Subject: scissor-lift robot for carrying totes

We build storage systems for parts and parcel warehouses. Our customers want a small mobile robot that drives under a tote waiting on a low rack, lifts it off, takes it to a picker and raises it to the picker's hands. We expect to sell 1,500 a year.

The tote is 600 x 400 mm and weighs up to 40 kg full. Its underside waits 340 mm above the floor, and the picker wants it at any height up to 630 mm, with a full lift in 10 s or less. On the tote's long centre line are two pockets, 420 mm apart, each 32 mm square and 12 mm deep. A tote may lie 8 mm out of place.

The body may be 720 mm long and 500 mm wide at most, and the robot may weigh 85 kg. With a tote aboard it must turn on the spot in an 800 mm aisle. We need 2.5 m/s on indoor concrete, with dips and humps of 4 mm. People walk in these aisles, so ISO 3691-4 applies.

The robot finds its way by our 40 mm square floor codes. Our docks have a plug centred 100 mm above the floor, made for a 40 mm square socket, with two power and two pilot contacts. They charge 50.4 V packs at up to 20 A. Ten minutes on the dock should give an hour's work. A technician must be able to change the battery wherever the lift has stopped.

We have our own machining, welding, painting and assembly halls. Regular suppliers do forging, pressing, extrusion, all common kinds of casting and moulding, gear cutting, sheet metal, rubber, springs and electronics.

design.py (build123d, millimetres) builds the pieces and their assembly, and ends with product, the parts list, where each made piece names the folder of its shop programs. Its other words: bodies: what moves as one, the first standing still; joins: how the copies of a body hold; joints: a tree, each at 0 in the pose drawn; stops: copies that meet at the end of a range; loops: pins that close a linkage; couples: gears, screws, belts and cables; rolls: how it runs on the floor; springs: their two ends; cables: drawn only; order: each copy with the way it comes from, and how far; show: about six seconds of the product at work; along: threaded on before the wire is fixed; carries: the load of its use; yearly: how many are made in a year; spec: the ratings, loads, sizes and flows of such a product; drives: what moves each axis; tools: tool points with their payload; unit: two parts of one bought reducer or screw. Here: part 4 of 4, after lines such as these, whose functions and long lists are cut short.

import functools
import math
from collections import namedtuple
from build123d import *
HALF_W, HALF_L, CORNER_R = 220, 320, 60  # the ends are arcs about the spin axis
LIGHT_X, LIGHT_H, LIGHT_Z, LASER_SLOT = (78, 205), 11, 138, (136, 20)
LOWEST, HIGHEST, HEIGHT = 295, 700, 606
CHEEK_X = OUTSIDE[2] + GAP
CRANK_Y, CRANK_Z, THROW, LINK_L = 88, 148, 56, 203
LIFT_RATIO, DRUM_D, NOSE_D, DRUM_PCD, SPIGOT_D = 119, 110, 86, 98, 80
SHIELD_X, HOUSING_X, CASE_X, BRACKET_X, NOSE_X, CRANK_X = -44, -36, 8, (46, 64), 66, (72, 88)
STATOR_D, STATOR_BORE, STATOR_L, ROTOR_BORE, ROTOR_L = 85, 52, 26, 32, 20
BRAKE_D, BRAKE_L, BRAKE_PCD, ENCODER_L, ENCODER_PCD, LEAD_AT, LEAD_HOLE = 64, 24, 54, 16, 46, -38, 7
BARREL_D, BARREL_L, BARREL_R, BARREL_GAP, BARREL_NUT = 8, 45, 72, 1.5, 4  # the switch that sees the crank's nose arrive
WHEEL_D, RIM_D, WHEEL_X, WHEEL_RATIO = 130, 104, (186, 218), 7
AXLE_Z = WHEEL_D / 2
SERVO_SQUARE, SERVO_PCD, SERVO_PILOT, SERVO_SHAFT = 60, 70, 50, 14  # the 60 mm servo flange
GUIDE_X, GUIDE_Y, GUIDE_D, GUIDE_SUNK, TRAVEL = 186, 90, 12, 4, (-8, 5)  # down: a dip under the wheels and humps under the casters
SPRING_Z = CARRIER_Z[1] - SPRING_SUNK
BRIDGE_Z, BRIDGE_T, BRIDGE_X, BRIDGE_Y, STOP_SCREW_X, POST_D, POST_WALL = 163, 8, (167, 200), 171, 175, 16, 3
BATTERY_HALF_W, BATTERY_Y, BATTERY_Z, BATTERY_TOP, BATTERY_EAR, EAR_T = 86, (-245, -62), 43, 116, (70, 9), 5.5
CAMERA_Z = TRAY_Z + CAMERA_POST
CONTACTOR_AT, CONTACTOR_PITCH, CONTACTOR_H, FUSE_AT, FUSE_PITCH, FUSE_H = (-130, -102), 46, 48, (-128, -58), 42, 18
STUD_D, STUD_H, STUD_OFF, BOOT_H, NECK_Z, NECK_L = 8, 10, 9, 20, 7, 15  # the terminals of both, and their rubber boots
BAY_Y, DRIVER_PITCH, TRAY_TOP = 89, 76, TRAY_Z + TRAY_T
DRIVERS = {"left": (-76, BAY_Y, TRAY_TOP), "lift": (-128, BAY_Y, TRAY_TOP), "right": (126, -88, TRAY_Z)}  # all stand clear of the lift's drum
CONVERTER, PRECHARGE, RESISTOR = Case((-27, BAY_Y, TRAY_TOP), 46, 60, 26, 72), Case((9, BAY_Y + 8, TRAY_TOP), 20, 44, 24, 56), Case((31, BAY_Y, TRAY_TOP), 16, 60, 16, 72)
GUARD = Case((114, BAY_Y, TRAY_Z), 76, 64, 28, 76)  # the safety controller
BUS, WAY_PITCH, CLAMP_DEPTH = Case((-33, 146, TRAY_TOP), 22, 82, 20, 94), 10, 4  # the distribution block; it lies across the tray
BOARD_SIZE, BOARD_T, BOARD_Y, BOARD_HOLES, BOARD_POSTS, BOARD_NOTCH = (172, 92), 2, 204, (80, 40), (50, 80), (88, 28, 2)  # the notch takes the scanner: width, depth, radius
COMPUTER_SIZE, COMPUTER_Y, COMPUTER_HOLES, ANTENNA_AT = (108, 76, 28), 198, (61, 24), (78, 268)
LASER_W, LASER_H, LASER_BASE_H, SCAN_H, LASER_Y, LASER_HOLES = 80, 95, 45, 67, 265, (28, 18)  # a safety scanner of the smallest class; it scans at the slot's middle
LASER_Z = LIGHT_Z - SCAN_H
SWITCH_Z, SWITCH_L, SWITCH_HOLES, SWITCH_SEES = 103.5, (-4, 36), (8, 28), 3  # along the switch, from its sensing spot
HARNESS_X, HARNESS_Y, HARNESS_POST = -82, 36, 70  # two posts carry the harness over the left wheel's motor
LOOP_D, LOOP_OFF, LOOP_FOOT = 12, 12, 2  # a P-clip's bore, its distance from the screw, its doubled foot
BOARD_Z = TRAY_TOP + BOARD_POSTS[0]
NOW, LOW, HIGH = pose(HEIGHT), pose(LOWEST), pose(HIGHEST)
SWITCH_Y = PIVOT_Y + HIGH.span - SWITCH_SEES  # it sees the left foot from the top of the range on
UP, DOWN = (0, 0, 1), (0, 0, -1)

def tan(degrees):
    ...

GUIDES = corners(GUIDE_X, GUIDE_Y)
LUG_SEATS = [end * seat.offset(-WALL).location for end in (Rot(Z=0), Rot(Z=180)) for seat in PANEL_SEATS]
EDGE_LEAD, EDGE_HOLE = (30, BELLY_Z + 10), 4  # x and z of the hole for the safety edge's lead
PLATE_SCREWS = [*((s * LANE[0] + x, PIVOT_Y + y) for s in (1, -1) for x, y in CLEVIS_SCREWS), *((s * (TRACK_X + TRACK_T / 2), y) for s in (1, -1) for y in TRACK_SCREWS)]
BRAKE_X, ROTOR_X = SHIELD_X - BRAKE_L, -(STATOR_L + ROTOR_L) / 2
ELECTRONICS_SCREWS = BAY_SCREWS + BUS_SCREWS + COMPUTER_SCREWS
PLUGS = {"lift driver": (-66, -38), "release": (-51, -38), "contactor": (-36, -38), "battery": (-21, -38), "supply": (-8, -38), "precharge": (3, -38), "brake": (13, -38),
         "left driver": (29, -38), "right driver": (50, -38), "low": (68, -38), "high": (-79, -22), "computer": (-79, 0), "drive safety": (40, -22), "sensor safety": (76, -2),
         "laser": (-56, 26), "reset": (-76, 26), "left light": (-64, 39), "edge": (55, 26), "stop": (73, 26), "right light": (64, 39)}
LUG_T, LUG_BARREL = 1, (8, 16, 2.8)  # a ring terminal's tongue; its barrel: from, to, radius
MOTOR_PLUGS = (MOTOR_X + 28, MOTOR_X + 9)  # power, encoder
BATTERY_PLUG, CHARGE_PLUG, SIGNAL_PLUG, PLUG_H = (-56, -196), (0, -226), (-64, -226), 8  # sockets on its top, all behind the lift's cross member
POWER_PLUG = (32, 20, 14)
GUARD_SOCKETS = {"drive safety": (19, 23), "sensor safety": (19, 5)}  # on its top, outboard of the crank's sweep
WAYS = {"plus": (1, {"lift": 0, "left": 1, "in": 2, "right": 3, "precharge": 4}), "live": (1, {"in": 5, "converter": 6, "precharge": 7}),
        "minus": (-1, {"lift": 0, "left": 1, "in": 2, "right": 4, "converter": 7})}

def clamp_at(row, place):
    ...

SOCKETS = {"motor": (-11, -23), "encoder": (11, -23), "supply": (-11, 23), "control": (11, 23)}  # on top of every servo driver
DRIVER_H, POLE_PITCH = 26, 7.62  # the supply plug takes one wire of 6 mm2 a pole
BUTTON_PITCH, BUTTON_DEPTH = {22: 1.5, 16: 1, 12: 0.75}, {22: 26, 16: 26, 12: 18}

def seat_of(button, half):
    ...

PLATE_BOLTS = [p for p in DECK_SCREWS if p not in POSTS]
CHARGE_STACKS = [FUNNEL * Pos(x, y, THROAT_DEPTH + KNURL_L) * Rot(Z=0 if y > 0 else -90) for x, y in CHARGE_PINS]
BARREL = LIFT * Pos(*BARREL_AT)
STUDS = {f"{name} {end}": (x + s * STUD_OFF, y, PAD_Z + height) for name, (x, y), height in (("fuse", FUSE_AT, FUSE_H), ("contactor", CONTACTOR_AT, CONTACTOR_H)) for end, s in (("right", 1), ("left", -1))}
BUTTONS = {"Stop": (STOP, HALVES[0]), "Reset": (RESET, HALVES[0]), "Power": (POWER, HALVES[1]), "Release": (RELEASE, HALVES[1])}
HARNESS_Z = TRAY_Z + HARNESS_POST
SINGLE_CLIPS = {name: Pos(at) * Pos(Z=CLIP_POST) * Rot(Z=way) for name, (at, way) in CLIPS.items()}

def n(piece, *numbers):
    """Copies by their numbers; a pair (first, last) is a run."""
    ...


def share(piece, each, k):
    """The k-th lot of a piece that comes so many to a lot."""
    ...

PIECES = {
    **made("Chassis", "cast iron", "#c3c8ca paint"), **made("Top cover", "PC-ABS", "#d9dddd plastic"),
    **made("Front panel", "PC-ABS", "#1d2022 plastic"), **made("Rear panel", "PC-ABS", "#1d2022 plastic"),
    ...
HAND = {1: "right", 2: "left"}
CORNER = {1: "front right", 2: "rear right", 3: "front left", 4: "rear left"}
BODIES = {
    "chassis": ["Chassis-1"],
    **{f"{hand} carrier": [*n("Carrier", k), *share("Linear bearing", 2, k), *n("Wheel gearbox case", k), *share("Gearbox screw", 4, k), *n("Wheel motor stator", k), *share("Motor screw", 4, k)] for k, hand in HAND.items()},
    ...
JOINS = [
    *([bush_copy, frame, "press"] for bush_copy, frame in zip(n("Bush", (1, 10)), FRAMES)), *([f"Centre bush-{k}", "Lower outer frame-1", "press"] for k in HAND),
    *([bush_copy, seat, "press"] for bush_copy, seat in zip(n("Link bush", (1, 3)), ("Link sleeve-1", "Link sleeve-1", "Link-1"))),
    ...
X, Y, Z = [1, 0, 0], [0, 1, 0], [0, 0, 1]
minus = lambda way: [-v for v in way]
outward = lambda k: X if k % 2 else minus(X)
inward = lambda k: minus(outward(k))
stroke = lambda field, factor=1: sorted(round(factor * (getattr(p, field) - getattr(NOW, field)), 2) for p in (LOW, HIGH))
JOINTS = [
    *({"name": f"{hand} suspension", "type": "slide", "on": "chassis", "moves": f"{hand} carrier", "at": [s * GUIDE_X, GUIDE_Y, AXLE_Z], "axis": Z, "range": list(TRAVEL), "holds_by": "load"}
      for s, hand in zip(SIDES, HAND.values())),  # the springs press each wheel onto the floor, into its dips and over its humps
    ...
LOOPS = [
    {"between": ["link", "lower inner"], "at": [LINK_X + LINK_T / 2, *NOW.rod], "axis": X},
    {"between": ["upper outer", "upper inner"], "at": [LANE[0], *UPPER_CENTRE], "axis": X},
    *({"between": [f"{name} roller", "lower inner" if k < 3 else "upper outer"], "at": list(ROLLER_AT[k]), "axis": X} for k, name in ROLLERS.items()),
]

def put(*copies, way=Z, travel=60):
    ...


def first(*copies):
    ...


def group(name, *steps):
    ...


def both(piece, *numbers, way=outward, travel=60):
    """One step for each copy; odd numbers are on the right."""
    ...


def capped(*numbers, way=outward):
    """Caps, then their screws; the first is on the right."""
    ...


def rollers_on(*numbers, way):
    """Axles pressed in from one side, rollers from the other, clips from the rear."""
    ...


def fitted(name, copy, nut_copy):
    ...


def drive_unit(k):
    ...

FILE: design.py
def side_beam(k):
    return group(f"side beam {k}", first(f"Cheek-{k}"), put(f"Base pin-{k}", way=outward(k)), put(share("Cheek dowel", 2, k), way=minus(Z)),
                 put(share("Caster plate", 2, k), way=minus(Z)), put(share("Cheek screw", 4, k), way=minus(Z)),
                 *(put(*(f"Caster {part}-{c}" for part in ("top", "fork", "wheel")), way=minus(Z)) for c in (2 * k - 1, 2 * k)), put(share("Caster screw", 8, k), way=minus(Z)),
                 *([put("Limit switch-1", way=X), put(n("Switch screw", 1, 2), way=X)] if k == 2 else []))


DOWN_THE_ARM = [0, math.cos(math.radians(NOW.angle)), -math.sin(math.radians(NOW.angle))]
ORDER = [
    group("bracket", first("Actuator bracket-1"), put("Stop pin-1", way=minus(X))),
    group("floor", first("Chassis-1"), put(n("Bracket dowel", 1, 2), n("Base dowel", 1, 2)), put("@bracket"), put(n("Bracket screw", (1, 4)), way=minus(Z)),
          put(n("Guide rod", (1, 4))), put(n("Rod foot screw", (1, 4)), way=minus(Z)), put("Lead sleeve-1", way=Y, travel=20), put("Safety edge-1", way=Y)),
    first("@floor"),
    put(n("Camera post", 1, 2), n("Well cover post", 1, 2), n("Clip post", 1, 2), n("Shoulder screw", 1, 2)),
    put("Code camera-1", "Contactor-1", "Fuse-1", "Servo driver-3", "Safety controller-1"), put(n("Unit screw", (1, 10))), put(n("Terminal boot", 1, 2), n("Angled boot", 1, 2)),
    *drive_unit(1), *drive_unit(2), put("@drive 1", travel=160), put("@drive 2", travel=160),
    group("scanner", first("Laser bracket-1"), put("Laser scanner-1"), put(n("Laser screw", (1, 4)), way=minus(Z))),
    put("Tray-1"), put(n("Tray screw", (1, 6))), put("Clip post-3"),
    put(n("Servo driver", 1, 2), "Converter-1", "Precharge relay-1", "Brake resistor-1", "Distribution block-1", "Computer-1"), put(n("Electronics screw", (1, len(ELECTRONICS_SCREWS)))),
    put("@scanner"), put(n("Laser foot screw", (1, 4))), put(n("Antenna", 1, 2), n("Board post", (1, 4))), put("Main board-1", travel=100), put(n("Board cover post", (1, 4))),
    put(n("Harness post", 1, 2)), put(n("Harness clip", 1, 3, (5, 7))), put(n("Harness clip", 2, 4)), put(n("Harness screw", (1, 5))),
    put("Crank switch-1", way=minus(X), travel=50), put("Switch nut-1", way=minus(X), travel=25), put("Switch nut-2", way=X, travel=10),
    group("rotor", first("Rotor shaft-1"), put("Lift rotor-1", way=minus(X), travel=90), put("Input key-1"), put("Motor bearing inner-1", "Motor bearing outer-1", way=minus(X)), put("Brake key-1")),
    group("stator", first("Motor housing-1"), put("Lift stator-1", way=minus(X))),
    group("actuator", first("Lift reducer case-1", "Lift reducer output-1", "Lift reducer input-1"), put("@stator", way=minus(X)), put("@rotor", way=minus(X), travel=90),
          put("End shield-1", way=minus(X)), put("Grommet-1", way=minus(X), travel=20), put(n("Tie screw", (1, 4)), way=minus(X), travel=70), put("Brake body-1", "Brake hub-1", way=minus(X)), put(n("Brake screw", (1, 3)), way=minus(X)),
          put("Brake ring-1", way=minus(X), travel=30), put("Encoder housing-1", "Encoder hub-1", way=minus(X)), put(n("Encoder screw", 1, 2), way=minus(X))),
    put("@actuator", way=minus(X), travel=60), put(n("Reducer screw", (1, 8)), way=X, travel=35),
    group("link", first("Link-1"), put("Link sleeve-1", way=minus(X)), put("Link bush-1", "Link bush-3", way=minus(X), travel=20), put("Link bush-2", way=X)),
    group("crank", first("Crank-1"), put("Crank dowel-1", way=minus(X), travel=20), put("Crank pin-1", way=X), put("@link", way=X, travel=25), *capped(7)),
    put("@crank", way=X, travel=20), put(n("Crank screw", (1, 6)), way=X, travel=30), put(n("Spring", (1, 4)), travel=90),
    put("Well cover-1"), put(n("Well cover screw", 1, 2)),
    group("lower inner", first("Lower inner frame-1"), *both("Bush", 3, 4), *rollers_on(1, 2, way=outward)),
    group("upper inner", first("Upper inner frame-1"), *both("Bush", *range(5, 11))),
    group("upper outer", first("Upper outer frame-1"), *rollers_on(3, 4, way=inward)),
    group("upper stage", first("@upper outer"), put("@upper inner", way=DOWN_THE_ARM, travel=450), put("Scissor rod-2", way=X, travel=280), *capped(1, 2)),
    side_beam(1), side_beam(2), *(group(f"rest {k}", first(f"Buffer post-{k}"), put(f"Buffer-{k}")) for k in HAND),
    group("lift", first("Lower outer frame-1"), *both("Bush", 1, 2), *both("Centre bush", 1, 2, way=inward), put("@lower inner", way=DOWN_THE_ARM, travel=450), *both("Centre pin", 1, 2, way=inward), *capped(3, 4),
          put("@upper stage", travel=100), put("Scissor rod-1", "Front rod-1", way=X, travel=280), *capped(8, 9), *both("Rod washer", 1, 2), *both("Rod screw", 1, 2),
          put("@side beam 1", way=X), put("@side beam 2", way=minus(X)), *capped(14, 15, way=inward),
          *(put(f"@rest {k}", travel=30) for k in HAND), put(n("Buffer screw", 1, 2), way=minus(Z))),
    put("@lift", travel=320), put(n("Base washer", (1, len(PLATE_BOLTS))), travel=130), put(n("Base screw", (1, len(PLATE_BOLTS)))),
    put("Drive rod-1", way=X, travel=280), *capped(5, 6), put("Board cover-1"), put(n("Board cover screw", (1, 4))),
    put(n("Bridge post", (1, 4))), put(n("Bridge", 1, 2)), put(n("Post screw", (1, 4)), n("Rod head screw", (1, 4)), n("Stop screw", 1, 2), travel=130), put(n("Cover post", (1, 4))),
    put(n("Clevis", 1, 2)), *both("Clevis pin", 1, 2), *capped(10, 11), *capped(12, 13, way=inward), *both("Top track", 1, 2, way=inward, travel=25),
    put("Plate-1"), put(n("Plate screw", (1, len(PLATE_SCREWS)))), put("Mat-1"), put(n("Tote locator", 1, 2)), put(n("Locator screw", 1, 2)),
    # The battery goes in last, from the rear, at any height of the lift. To change it: rear panel, three plugs, socket bracket, two screws.
    put("Battery-1", way=minus(Y), travel=290), put(n("Battery screw", 1, 2)),
    group("funnel", first("Funnel-1"), put(n("Charge pin", (1, 4)), way=minus(Y))),
    group("socket", first("Socket bracket-1"), put("@funnel", way=minus(Y)), put(n("Funnel screw", (1, 4)), way=Y, travel=20),
          *(put(n(piece, (1, 4)), way=Y, travel=20) for piece in ("Charge washer", "Charge terminal", "Wave washer", "Charge nut"))),
    put("@socket"), put(n("Socket screw", 1, 2), travel=130),
    group("front", first("Front panel-1"), put("Right lens-1", "Left lens-1", way=minus(Y), travel=30), put("Right light strip-1", "Left light strip-1", way=minus(Y), travel=30),
          *fitted("Stop", "Stop button-1", "Stop nut-1"), *fitted("Reset", "Small button-1", "Small nut-1")),
    group("rear", first("Rear panel-1"), *fitted("Power", "Power button-1", "Power nut-1"), *fitted("Release", "Small button-2", "Small nut-2"),
          put("Button flap-1", way=seat_of(*BUTTONS["Release"]).z_axis.direction, travel=20)),
    put("@front", way=Y, travel=260), put("@rear", way=minus(Y), travel=260),
    *(put(f"Panel screw-{k + 1}", way=seat.z_axis.direction, travel=20) for k, seat in enumerate(LUG_SEATS)),
    {"put": ["Top cover-1"], "path": [[0, 0, 12], [0, 0, 115], [0, 330, 0]]}, {"put": ["Top cover-2"], "path": [[0, 0, 12], [0, 0, 115], [0, -330, 0]]},
    put(n("Cover screw", (1, 4))),
]


BEND = 3.3  # a cable's bend radius over its diameter


def cable(d, colour, *points):
    """A cable over corners on the chassis, each rounded to its bend radius; a point that begins with a body's name moves with that body."""
    bodies, spots = zip(*((p[0], Vector(p[1:])) if isinstance(p[0], str) else ("chassis", Vector(p)) for p in points))
    legs = [(b - a).normalized() for a, b in zip(spots, spots[1:])]
    through = [(bodies[0], spots[0], legs[0])]
    for body, corner, before, after in zip(bodies[1:], spots[1:], legs, legs[1:]):
        back = BEND * d * tan(before.get_angle(after) / 2)
        through += [(body, corner - before * back, before), (body, corner + after * back, after)]
    through.append((bodies[-1], spots[-1], legs[-1]))
    return {"d": d, "finish": f"{colour} rubber", "through": [[body, [round(v, 2) for v in p], [round(v, 3) for v in way]] for body, p, way in through]}


def out_of(point, length, way=UP):
    """A terminal, and the first corner of the cable that leaves it that way."""
    return [tuple(point), tuple(Vector(point) + Vector(way) * length)]


def into(point, length, way=UP):
    return out_of(point, length, way)[::-1]


def plug(name):
    """A socket of the main board."""
    x, y = PLUGS[name]
    return x, BOARD_Y + y, BOARD_Z + BOARD_T


def socket(driver, name, aside=0):
    """A place on one of a servo driver's four sockets."""
    return Vector(DRIVERS[driver]) + Vector(*SOCKETS[name], DRIVER_H + PLUG_H) + Vector(aside, 0)


def pole(driver, bar):
    """The plus or the minus pole of a driver's supply plug."""
    return socket(driver, "supply", POLE_PITCH / 2 * (1 if bar == "minus" else -1))


def clamp(bar, name):
    """The floor of a clamp in the distribution block."""
    row, places = WAYS[bar]
    return Vector(BUS.at) + Vector(*clamp_at(row, places[name]), BUS.height - CLAMP_DEPTH)


def guard_socket(name):
    return Vector(GUARD.at) + Vector(*GUARD_SOCKETS[name], GUARD.height + PLUG_H)


def fuse_stud(end, aside=0, ahead_of=0):
    return Vector(STUDS[f"fuse {end}"]) + Vector(aside, ahead_of, STUD_H)


def contactor_stud(end):
    return tuple(Vector(STUDS[f"contactor {end}"]) + Vector(0, STUD_D / 2, NECK_Z))


def on_case(case, aside, end=1):
    """A terminal on top of a unit, near its front end or its rear end."""
    return Vector(case.at) + Vector(aside, end * (case.length / 2 - 10), case.height)


def on_computer(side, ahead_of, up):
    return side * COMPUTER_SIZE[0] / 2, COMPUTER_Y + ahead_of, TRAY_TOP + up


def on_laser(side, up):
    return side * LASER_W / 2, LASER_Y + 10, LASER_Z + up


def battery_pole(ahead_of):
    """The power plug's two wires leave it level, toward the left."""
    return BATTERY_PLUG[0] - POWER_PLUG[0] / 2, BATTERY_PLUG[1] + ahead_of, BATTERY_TOP + POWER_PLUG[2] / 2


def on_battery(place, aside):
    return place[0] + aside, place[1], BATTERY_TOP + PLUG_H


def behind(name, length):
    """The start of a button's lead."""
    seat = seat_of(*BUTTONS[name]) * Pos(Z=-BUTTON_DEPTH[BUTTONS[name][0].d])
    return out_of(seat.position, length, -seat.z_axis.direction)

def lug(k, length):
    """The start of a charging lead, at its ring terminal."""
    barrel = CHARGE_STACKS[k] * Pos(LUG_BARREL[1], 0, 1 + LUG_BARREL[2])
    return out_of(barrel.position, length, barrel.x_axis.direction)


def motor_lead(hand, k, length):
    """The start of a wheel motor's power (0) or encoder (1) cable: the right one's runs to the rear, the left one's forward."""
    s = 1 if hand == "right" else -1
    return [(f"{hand} carrier", *p) for p in out_of((s * MOTOR_PLUGS[k], -s * 8, AXLE_Z + SERVO_SQUARE / 2 + 7), length, (0, -s, 0))]


def clipped(side, aside, up, before, after):
    """A cable's corners behind and ahead of the outboard (-1) or inboard (1) clips of the harness."""
    return [(HARNESS_X + side * LOOP_OFF + aside, y, HARNESS_Z + LOOP_FOOT * (side > 0) + LOOP_D / 2 + 1 + up) for y in (-HARNESS_Y - before, HARNESS_Y + after)]


def in_clip(name, aside, up, before, after):
    """Its corners on both sides of a single clip."""
    return [tuple((SINGLE_CLIPS[name] * Pos(LOOP_OFF + aside, along, LOOP_D / 2 + 1 + up)).position) for along in (-before, after)]


# Rails
#   50.4 V, 12 Ah battery -> 40 A slow fuse -> contactor -> distribution block -> each servo driver by a pair of its own, all 6 mm2. No return runs through a driver's plug.
#     The motors' ratings add up to 23 A and their peaks to 69 A; the pack and the fuse bear that for a second, and the tyres slip at 26 A.
#     A day's work takes 2.2 A on average, and 3.2 A with the 24 V side.
#   50.4 V from behind the fuse (6 mm2) -> the block's live bar -> converter -> 24 V, 4 A -> main board (4 A fuse, 2.6 A taken), which makes 5 V, 1 A and 3.3 V, 0.3 A.
#   The precharge relay fills the drivers' capacitors through 47 ohm (1.1 A) before the contactor closes. The left driver's chopper holds the rail under 62 V with the brake resistor.
#   The power button works the battery's own output switch: when it is off, no stud or wire outside the pack is live.
#   Charging: the socket's two power pins (4 mm2, 20 A) and two pilot pins -> the battery's fused charge switch, which closes only when the pilots meet the dock.
# Loads
#   Left and right wheel motor (10 A, 30 A peak), their brakes (24 V, 0.3 A, then held open at 12 V) and safety encoders: their drivers, by one power cable with two brake cores and one feedback cable each.
#   Lift motor (3 A, 9 A peak) and its encoder: the lift driver, which shorts the motor whenever its torque is off. Lift brake (24 V, 0.33 A): its own output of the safety controller.
#   Each driver has a control cable from the main board: 24 V for its logic, CAN and two safe-torque-off lines; a wheel's also has RUN, its brake's two poles and its encoder's tracks.
#   Main board's inputs: the limit switch (lift up), the crank switch (lift down), the battery's docked line, and its charge and temperature over CAN. Outputs: two light strips.
#   Computer: 24 V and CAN from the main board; it reads the camera (USB) and the scanner (Ethernet), and feeds two antennas.
# Safety controller, by two cables to the main board
#   It reads both wheels' encoders, the crank switch, the scanner's two outputs, the stop button and the safety edge (in series, on two channels), the reset and release buttons
#     and the contactor's mirror contact.
#   It selects the scanner's field by the measured speed. A stop is 0.2 s of response and a ramp of 1.7 m/s2, for which 115 kg ask a friction of 0.38 of the 515 N on the drive wheels:
#       speed up to, m/s   0.15   0.5    1.0    2.0    2.9
#       stop, m            0.04   0.17   0.49   1.58   3.05
#       field, m           0.15   0.3    0.7    1.9    3.5
#     It allows 0.05 m/s in reverse, and 0.5 m/s unless the lift is down. The shortest field is as narrow as the robot, for docking.
#   Something in the field: RUN drops, and the motors brake along the ramp (6.4 Nm a wheel; 484 J go to the pack or the resistor). Contactor and brakes stay as they are,
#     and the robot may still lift and back away.
#   Stop button or safety edge: the lift loses its torque and is braked at once. The wheels run down the same ramp; then their torque goes, their brakes close and the contactor opens,
#     until reset is pressed. Only a missed ramp, a broken speed limit or a lost supply closes the wheel brakes at speed; the motors test them at every start.
#   The release button (two contacts) opens the wheel brakes alone, from standstill with the torque off, for a minute at most and up to 0.5 m/s. It never opens the lift's brake,
#     and a contact that stays closed or differs from the other blocks the restart.
# Each line below but the power wires is a cable of several cores, and each ends in a keyed plug, lug or ferrule that is not drawn
CABLES = [
    cable(5, "red", *out_of(battery_pole(-4), 19, minus(X)), *in_clip("battery", -2.6, -1.8, 25, 14), *into(fuse_stud("right"), 26)),
    cable(5, "red", *out_of(fuse_stud("left", -2, -1.7), 27), contactor_stud("left")),
    cable(5, "red", *out_of(contactor_stud("right"), 21, Y), *clipped(-1, 2.7, -1.6, 19, 9), (-73, 113, 107), *into(clamp("plus", "in"), 22)),
    cable(5, "black", *out_of(battery_pole(4), 20, minus(X)), *in_clip("battery", 2.6, -1.8, 14, 47), *clipped(-1, 0, 3.1, 23, 20), (-84, 96, 102), *into(clamp("minus", "in"), 16)),
    cable(5, "red", *out_of(fuse_stud("left", 2, 1.7), 18), *clipped(-1, -2.7, -1.6, 24, 12), (-84, 77, 97), *into(clamp("live", "in"), 21)),
    cable(5, "red", *out_of(clamp("plus", "lift"), 30), *into(pole("lift", "plus"), 25)),
    cable(5, "black", *out_of(clamp("minus", "lift"), 21), *into(pole("lift", "minus"), 24)),
    cable(5, "red", *out_of(clamp("plus", "left"), 21), *into(pole("left", "plus"), 29)),
    cable(5, "black", *out_of(clamp("minus", "left"), 27), *into(pole("left", "minus"), 30)),
    cable(5, "red", *out_of(clamp("plus", "right"), 33), (-20, 105, 83), *in_clip("middle", 2.6, -2.1, 9, 10), (-3, -8, 96), *in_clip("right", 2.6, -2.1, 31, 19), *into(pole("right", "plus"), 21)),
    cable(5, "black", *out_of(clamp("minus", "right"), 27), (0, 99, 70), *in_clip("middle", -2.6, -2.1, 10, 8), (11, -50, 99), *in_clip("right", -2.6, -2.1, 16, 39), *into(pole("right", "minus"), 22)),
    cable(5, "red", *out_of(clamp("live", "converter"), 20), *into(on_case(CONVERTER, -6), 38)),
    cable(5, "black", *out_of(clamp("minus", "converter"), 20), *into(on_case(CONVERTER, 10), 29)),
    cable(3, "red", *out_of(clamp("live", "precharge"), 20), *into(on_case(PRECHARGE, 5), 12)),
    cable(3, "red", *out_of(on_case(PRECHARGE, -5), 13), (-20, 140, 72), *into(clamp("plus", "precharge"), 14)),
    cable(3, "black", *out_of(on_case(RESISTOR, 0, -1), 10), (-61, 67, 86), *into(socket("left", "motor", 6), 11)),
    cable(4, "black", *out_of(on_case(CONVERTER, -16), 9), (-19, 148, 113), *into(plug("supply"), 26)),
    cable(2, "black", *out_of(on_case(PRECHARGE, 0, -1), 6), (4, 153, 106), *into(plug("precharge"), 19)),
    cable(6, "orange", *motor_lead("right", 0, 10), (90, -61, 98), (105, -91, 91), *into(socket("right", "motor"), 16)),
    cable(4, "green", *motor_lead("right", 1, 9), (53, -32, 103), (92, -63, 104), *into(socket("right", "encoder"), 11)),
    cable(6, "orange", *motor_lead("left", 0, 9), (-80, 54, 95), *into(socket("left", "motor", -3), 15)),
    cable(4, "green", *motor_lead("left", 1, 6), (-48, 37, 95), *into(socket("left", "encoder"), 12)),
    cable(4, "orange", *out_of((-STATOR_L, CRANK_Y, CRANK_Z + LEAD_AT), 22, minus(X)), (-113, 76, 95), *into(socket("lift", "motor"), 11)),
    cable(3, "green", *out_of((BRAKE_X - ENCODER_L, CRANK_Y, CRANK_Z - 12), 9, minus(X)), (-104, 77, 109), *into(socket("lift", "encoder"), 5)),
    cable(3, "black", *out_of(((BRAKE_X + SHIELD_X) / 2, CRANK_Y + BRAKE_D / 2, CRANK_Z), 5, Y), (-47, 145, 141), *into(plug("brake"), 16)),
    cable(5, "purple", *out_of(plug("lift driver"), 37), (-109, 118, 95), *into(socket("lift", "control"), 7)),
    cable(6, "purple", *out_of(plug("left driver"), 33), (-6, 146, 118), *into(socket("left", "control"), 15)),
    cable(6, "purple", *out_of(plug("right driver"), 42), (19, 140, 113), (0, 98, 78), *in_clip("middle", 0, 2.9, 12, 8), (8, -53, 111), *in_clip("right", 0, 2.9, 13, 8), (103, -55, 95), *into(socket("right", "control"), 17)),
    cable(3, "black", *out_of((CONTACTOR_AT[0] + 18, CONTACTOR_AT[1], 60), 13, X), (-101, -75, 109), *clipped(1, -3.6, 1.6, 10, 11), (-72, 95, 115), (-45, 148, 114), *into(plug("contactor"), 18)),
    cable(3, "black", *behind("Release", 5), (-124, -220, 100), *in_clip("battery", -1.7, 3.2, 9, 10), (-88, -70, 121), *clipped(1, 0, 3.8, 10, 9), (-66, 100, 111), (-61, 125, 111), *into(plug("release"), 20)),
    cable(3, "purple", *out_of(on_battery(SIGNAL_PLUG, 4), 14), (-78, -197, 132), (-90, -173, 117), *in_clip("battery", 1.7, 3.2, 11, 19), (-99, -65, 95), *clipped(1, 3.6, 1.6, 13, 13), (-59, 112, 111), (-54, 126, 111), *into(plug("battery"), 20)),
    cable(2, "black", *behind("Power", 5), (-76, -233, 132), *into(on_battery(SIGNAL_PLUG, -4), 10)),
    cable(7, "yellow", *out_of(guard_socket("drive safety"), 20), (118, 147, 99), (84, 173, 118), *into(plug("drive safety"), 43)),
    cable(7, "yellow", *out_of(guard_socket("sensor safety"), 18), (119, 137, 105), (96, 177, 123), *into(plug("sensor safety"), 37)),
    cable(3, "black", *out_of((BARREL * Pos(Z=CRANK_X[0] - BARREL_GAP - BARREL_L)).position, 8, minus(X)), (9, 143, 104), (57, 162, 111), *into(plug("low"), 20)),
    cable(3, "black", *out_of((4 - CHEEK_X, SWITCH_Y + SWITCH_L[1], SWITCH_Z), 5, Y), (-148, 138, 97), (-133, 150, 99), *into(plug("high"), 23)),
    cable(4, "grey", *out_of((14, 22, CAMERA_Z + 14), 4, Y), (22, 77, 71), *into((30, COMPUTER_Y - COMPUTER_SIZE[1] / 2, TRAY_TOP + 20), 4, minus(Y))),
    cable(4, "grey", *out_of(on_computer(-1, 0, 20), 8, minus(X)), (-87, 189, 82), (-105, 180, 108), *into(plug("computer"), 28)),
    cable(4, "grey", *out_of(on_computer(1, 0, 20), 21, X), *into(on_laser(1, 12), 12, X)),
    cable(5, "black", *out_of(on_laser(-1, 36), 20, minus(X)), *into(plug("laser"), 35)),
    cable(2, "black", *out_of(on_computer(1, 12, 12), 9, X), *into((ANTENNA_AT[0] - 8, ANTENNA_AT[1], TRAY_TOP + 7), 9, minus(X))),
    cable(2, "black", *out_of(on_computer(-1, 12, 12), 9, minus(X)), *into((8 - ANTENNA_AT[0], ANTENNA_AT[1], TRAY_TOP + 7), 9, X)),
    cable(2, "black", *out_of((95, 291, LIGHT_Z), 16, minus(Y)), *into(plug("right light"), 14)),
    cable(2, "black", *out_of((-95, 291, LIGHT_Z), 16, minus(Y)), *into(plug("left light"), 14)),
    cable(3, "yellow", *behind("Stop", 6), (81, 231, 112), *into(plug("stop"), 15)),
    cable(2, "black", *behind("Reset", 4), (-154, 243, 104), *into(plug("reset"), 17)),
    cable(2.5, "yellow", *out_of((EDGE_LEAD[0], HALF_L - 1, EDGE_LEAD[1]), 19, minus(Y)), (50, 292, 70), (53, 259, 99), *into(plug("edge"), 24)),
    cable(4, "red", *lug(0, 17), (27, -245, 137), *into(on_battery(CHARGE_PLUG, 13), 19)),
    cable(4, "black", *lug(1, 22), *into(on_battery(CHARGE_PLUG, 0), 11)),
    cable(2, "black", *lug(2, 7), *into(on_battery(CHARGE_PLUG, 6), 11)),
    cable(2, "black", *lug(3, 8), *into(on_battery(CHARGE_PLUG, -12), 11)),
]

product = {
    "name": "Geek+ P40 tote robot with a scissor lift",
    "yearly": 1500,
    "pieces": PIECES,
    "bodies": BODIES,
    "joins": JOINS,
    "joints": JOINTS,
    "loops": LOOPS,
    "couples": [*({"follows": f"{hand} rotor", "drive": f"{hand} wheel", "ratio": WHEEL_RATIO, "between": [f"Wheel gearbox input-{k}", f"Wheel gearbox output-{k}"], "unit": True} for k, hand in HAND.items()),
                {"follows": "lift rotor", "drive": "lift", "ratio": -LIFT_RATIO, "between": ["Lift reducer input-1", "Lift reducer output-1"], "unit": True}],
    "stops": [*(stop for k, hand in HAND.items() for stop in ({"joint": f"{hand} suspension", "at": TRAVEL[0], "between": [f"Carrier-{k}", "Chassis-1"]},
                                                               {"joint": f"{hand} suspension", "at": TRAVEL[1], "between": [f"Carrier-{k}", f"Stop screw-{k}"]})),
              {"joint": "lift", "at": stroke("crank", -1)[0], "between": ["Lower inner frame-1", "Buffer-1"]}],
    "springs": [{"copy": f"Spring-{k}", "from": [f"{HAND[(k + 1) // 2]} carrier", [x, y, SPRING_Z]], "to": ["chassis", [x, y, BRIDGE_Z]]} for k, (x, y) in zip(CORNER, GUIDES)],
    "rolls": {"along": Y, "wheels": [*([f"{hand} wheel", f"Tyre-{k}"] for k, hand in HAND.items()), *([f"{corner} caster", f"Caster wheel-{k}"] for k, corner in CORNER.items())]},
    "drives": [*({"joint": f"{hand} wheel", "by": [f"Wheel motor stator-{k}", f"Wheel motor rotor-{k}"], "rated": 8.4, "peak": 25, "speed": 2570, "brake": True} for k, hand in HAND.items()),
               {"joint": "lift", "by": ["Lift stator-1", "Lift rotor-1"], "rated": 122, "peak": 244, "speed": 45, "brake": True}],
    "tools": [{"on": "Mat-1", "at": [0, 0, HEIGHT], "payload_kg": 40}],
    "carries": [{"on": ["Mat-1"], "newtons": 392}],
    "cables": CABLES,
    "order": ORDER,
    "show": [{"move": {"lift": stroke("crank", -1)[0]}, "seconds": 1.3}, {"move": {"roll": 450}, "seconds": 1.2}, {"move": {"lift": stroke("crank", -1)[1]}, "seconds": 2},
             {"move": {"roll": 0}, "seconds": 1.2}, {"move": {"lift": 0}, "seconds": 0.6}],
    "spec": {"size": [640, 440, None], "grams": 75000, "volts": 50.4, "run_hours": 1},  # the hour follows a ten-minute charge; a full battery lasts three
}
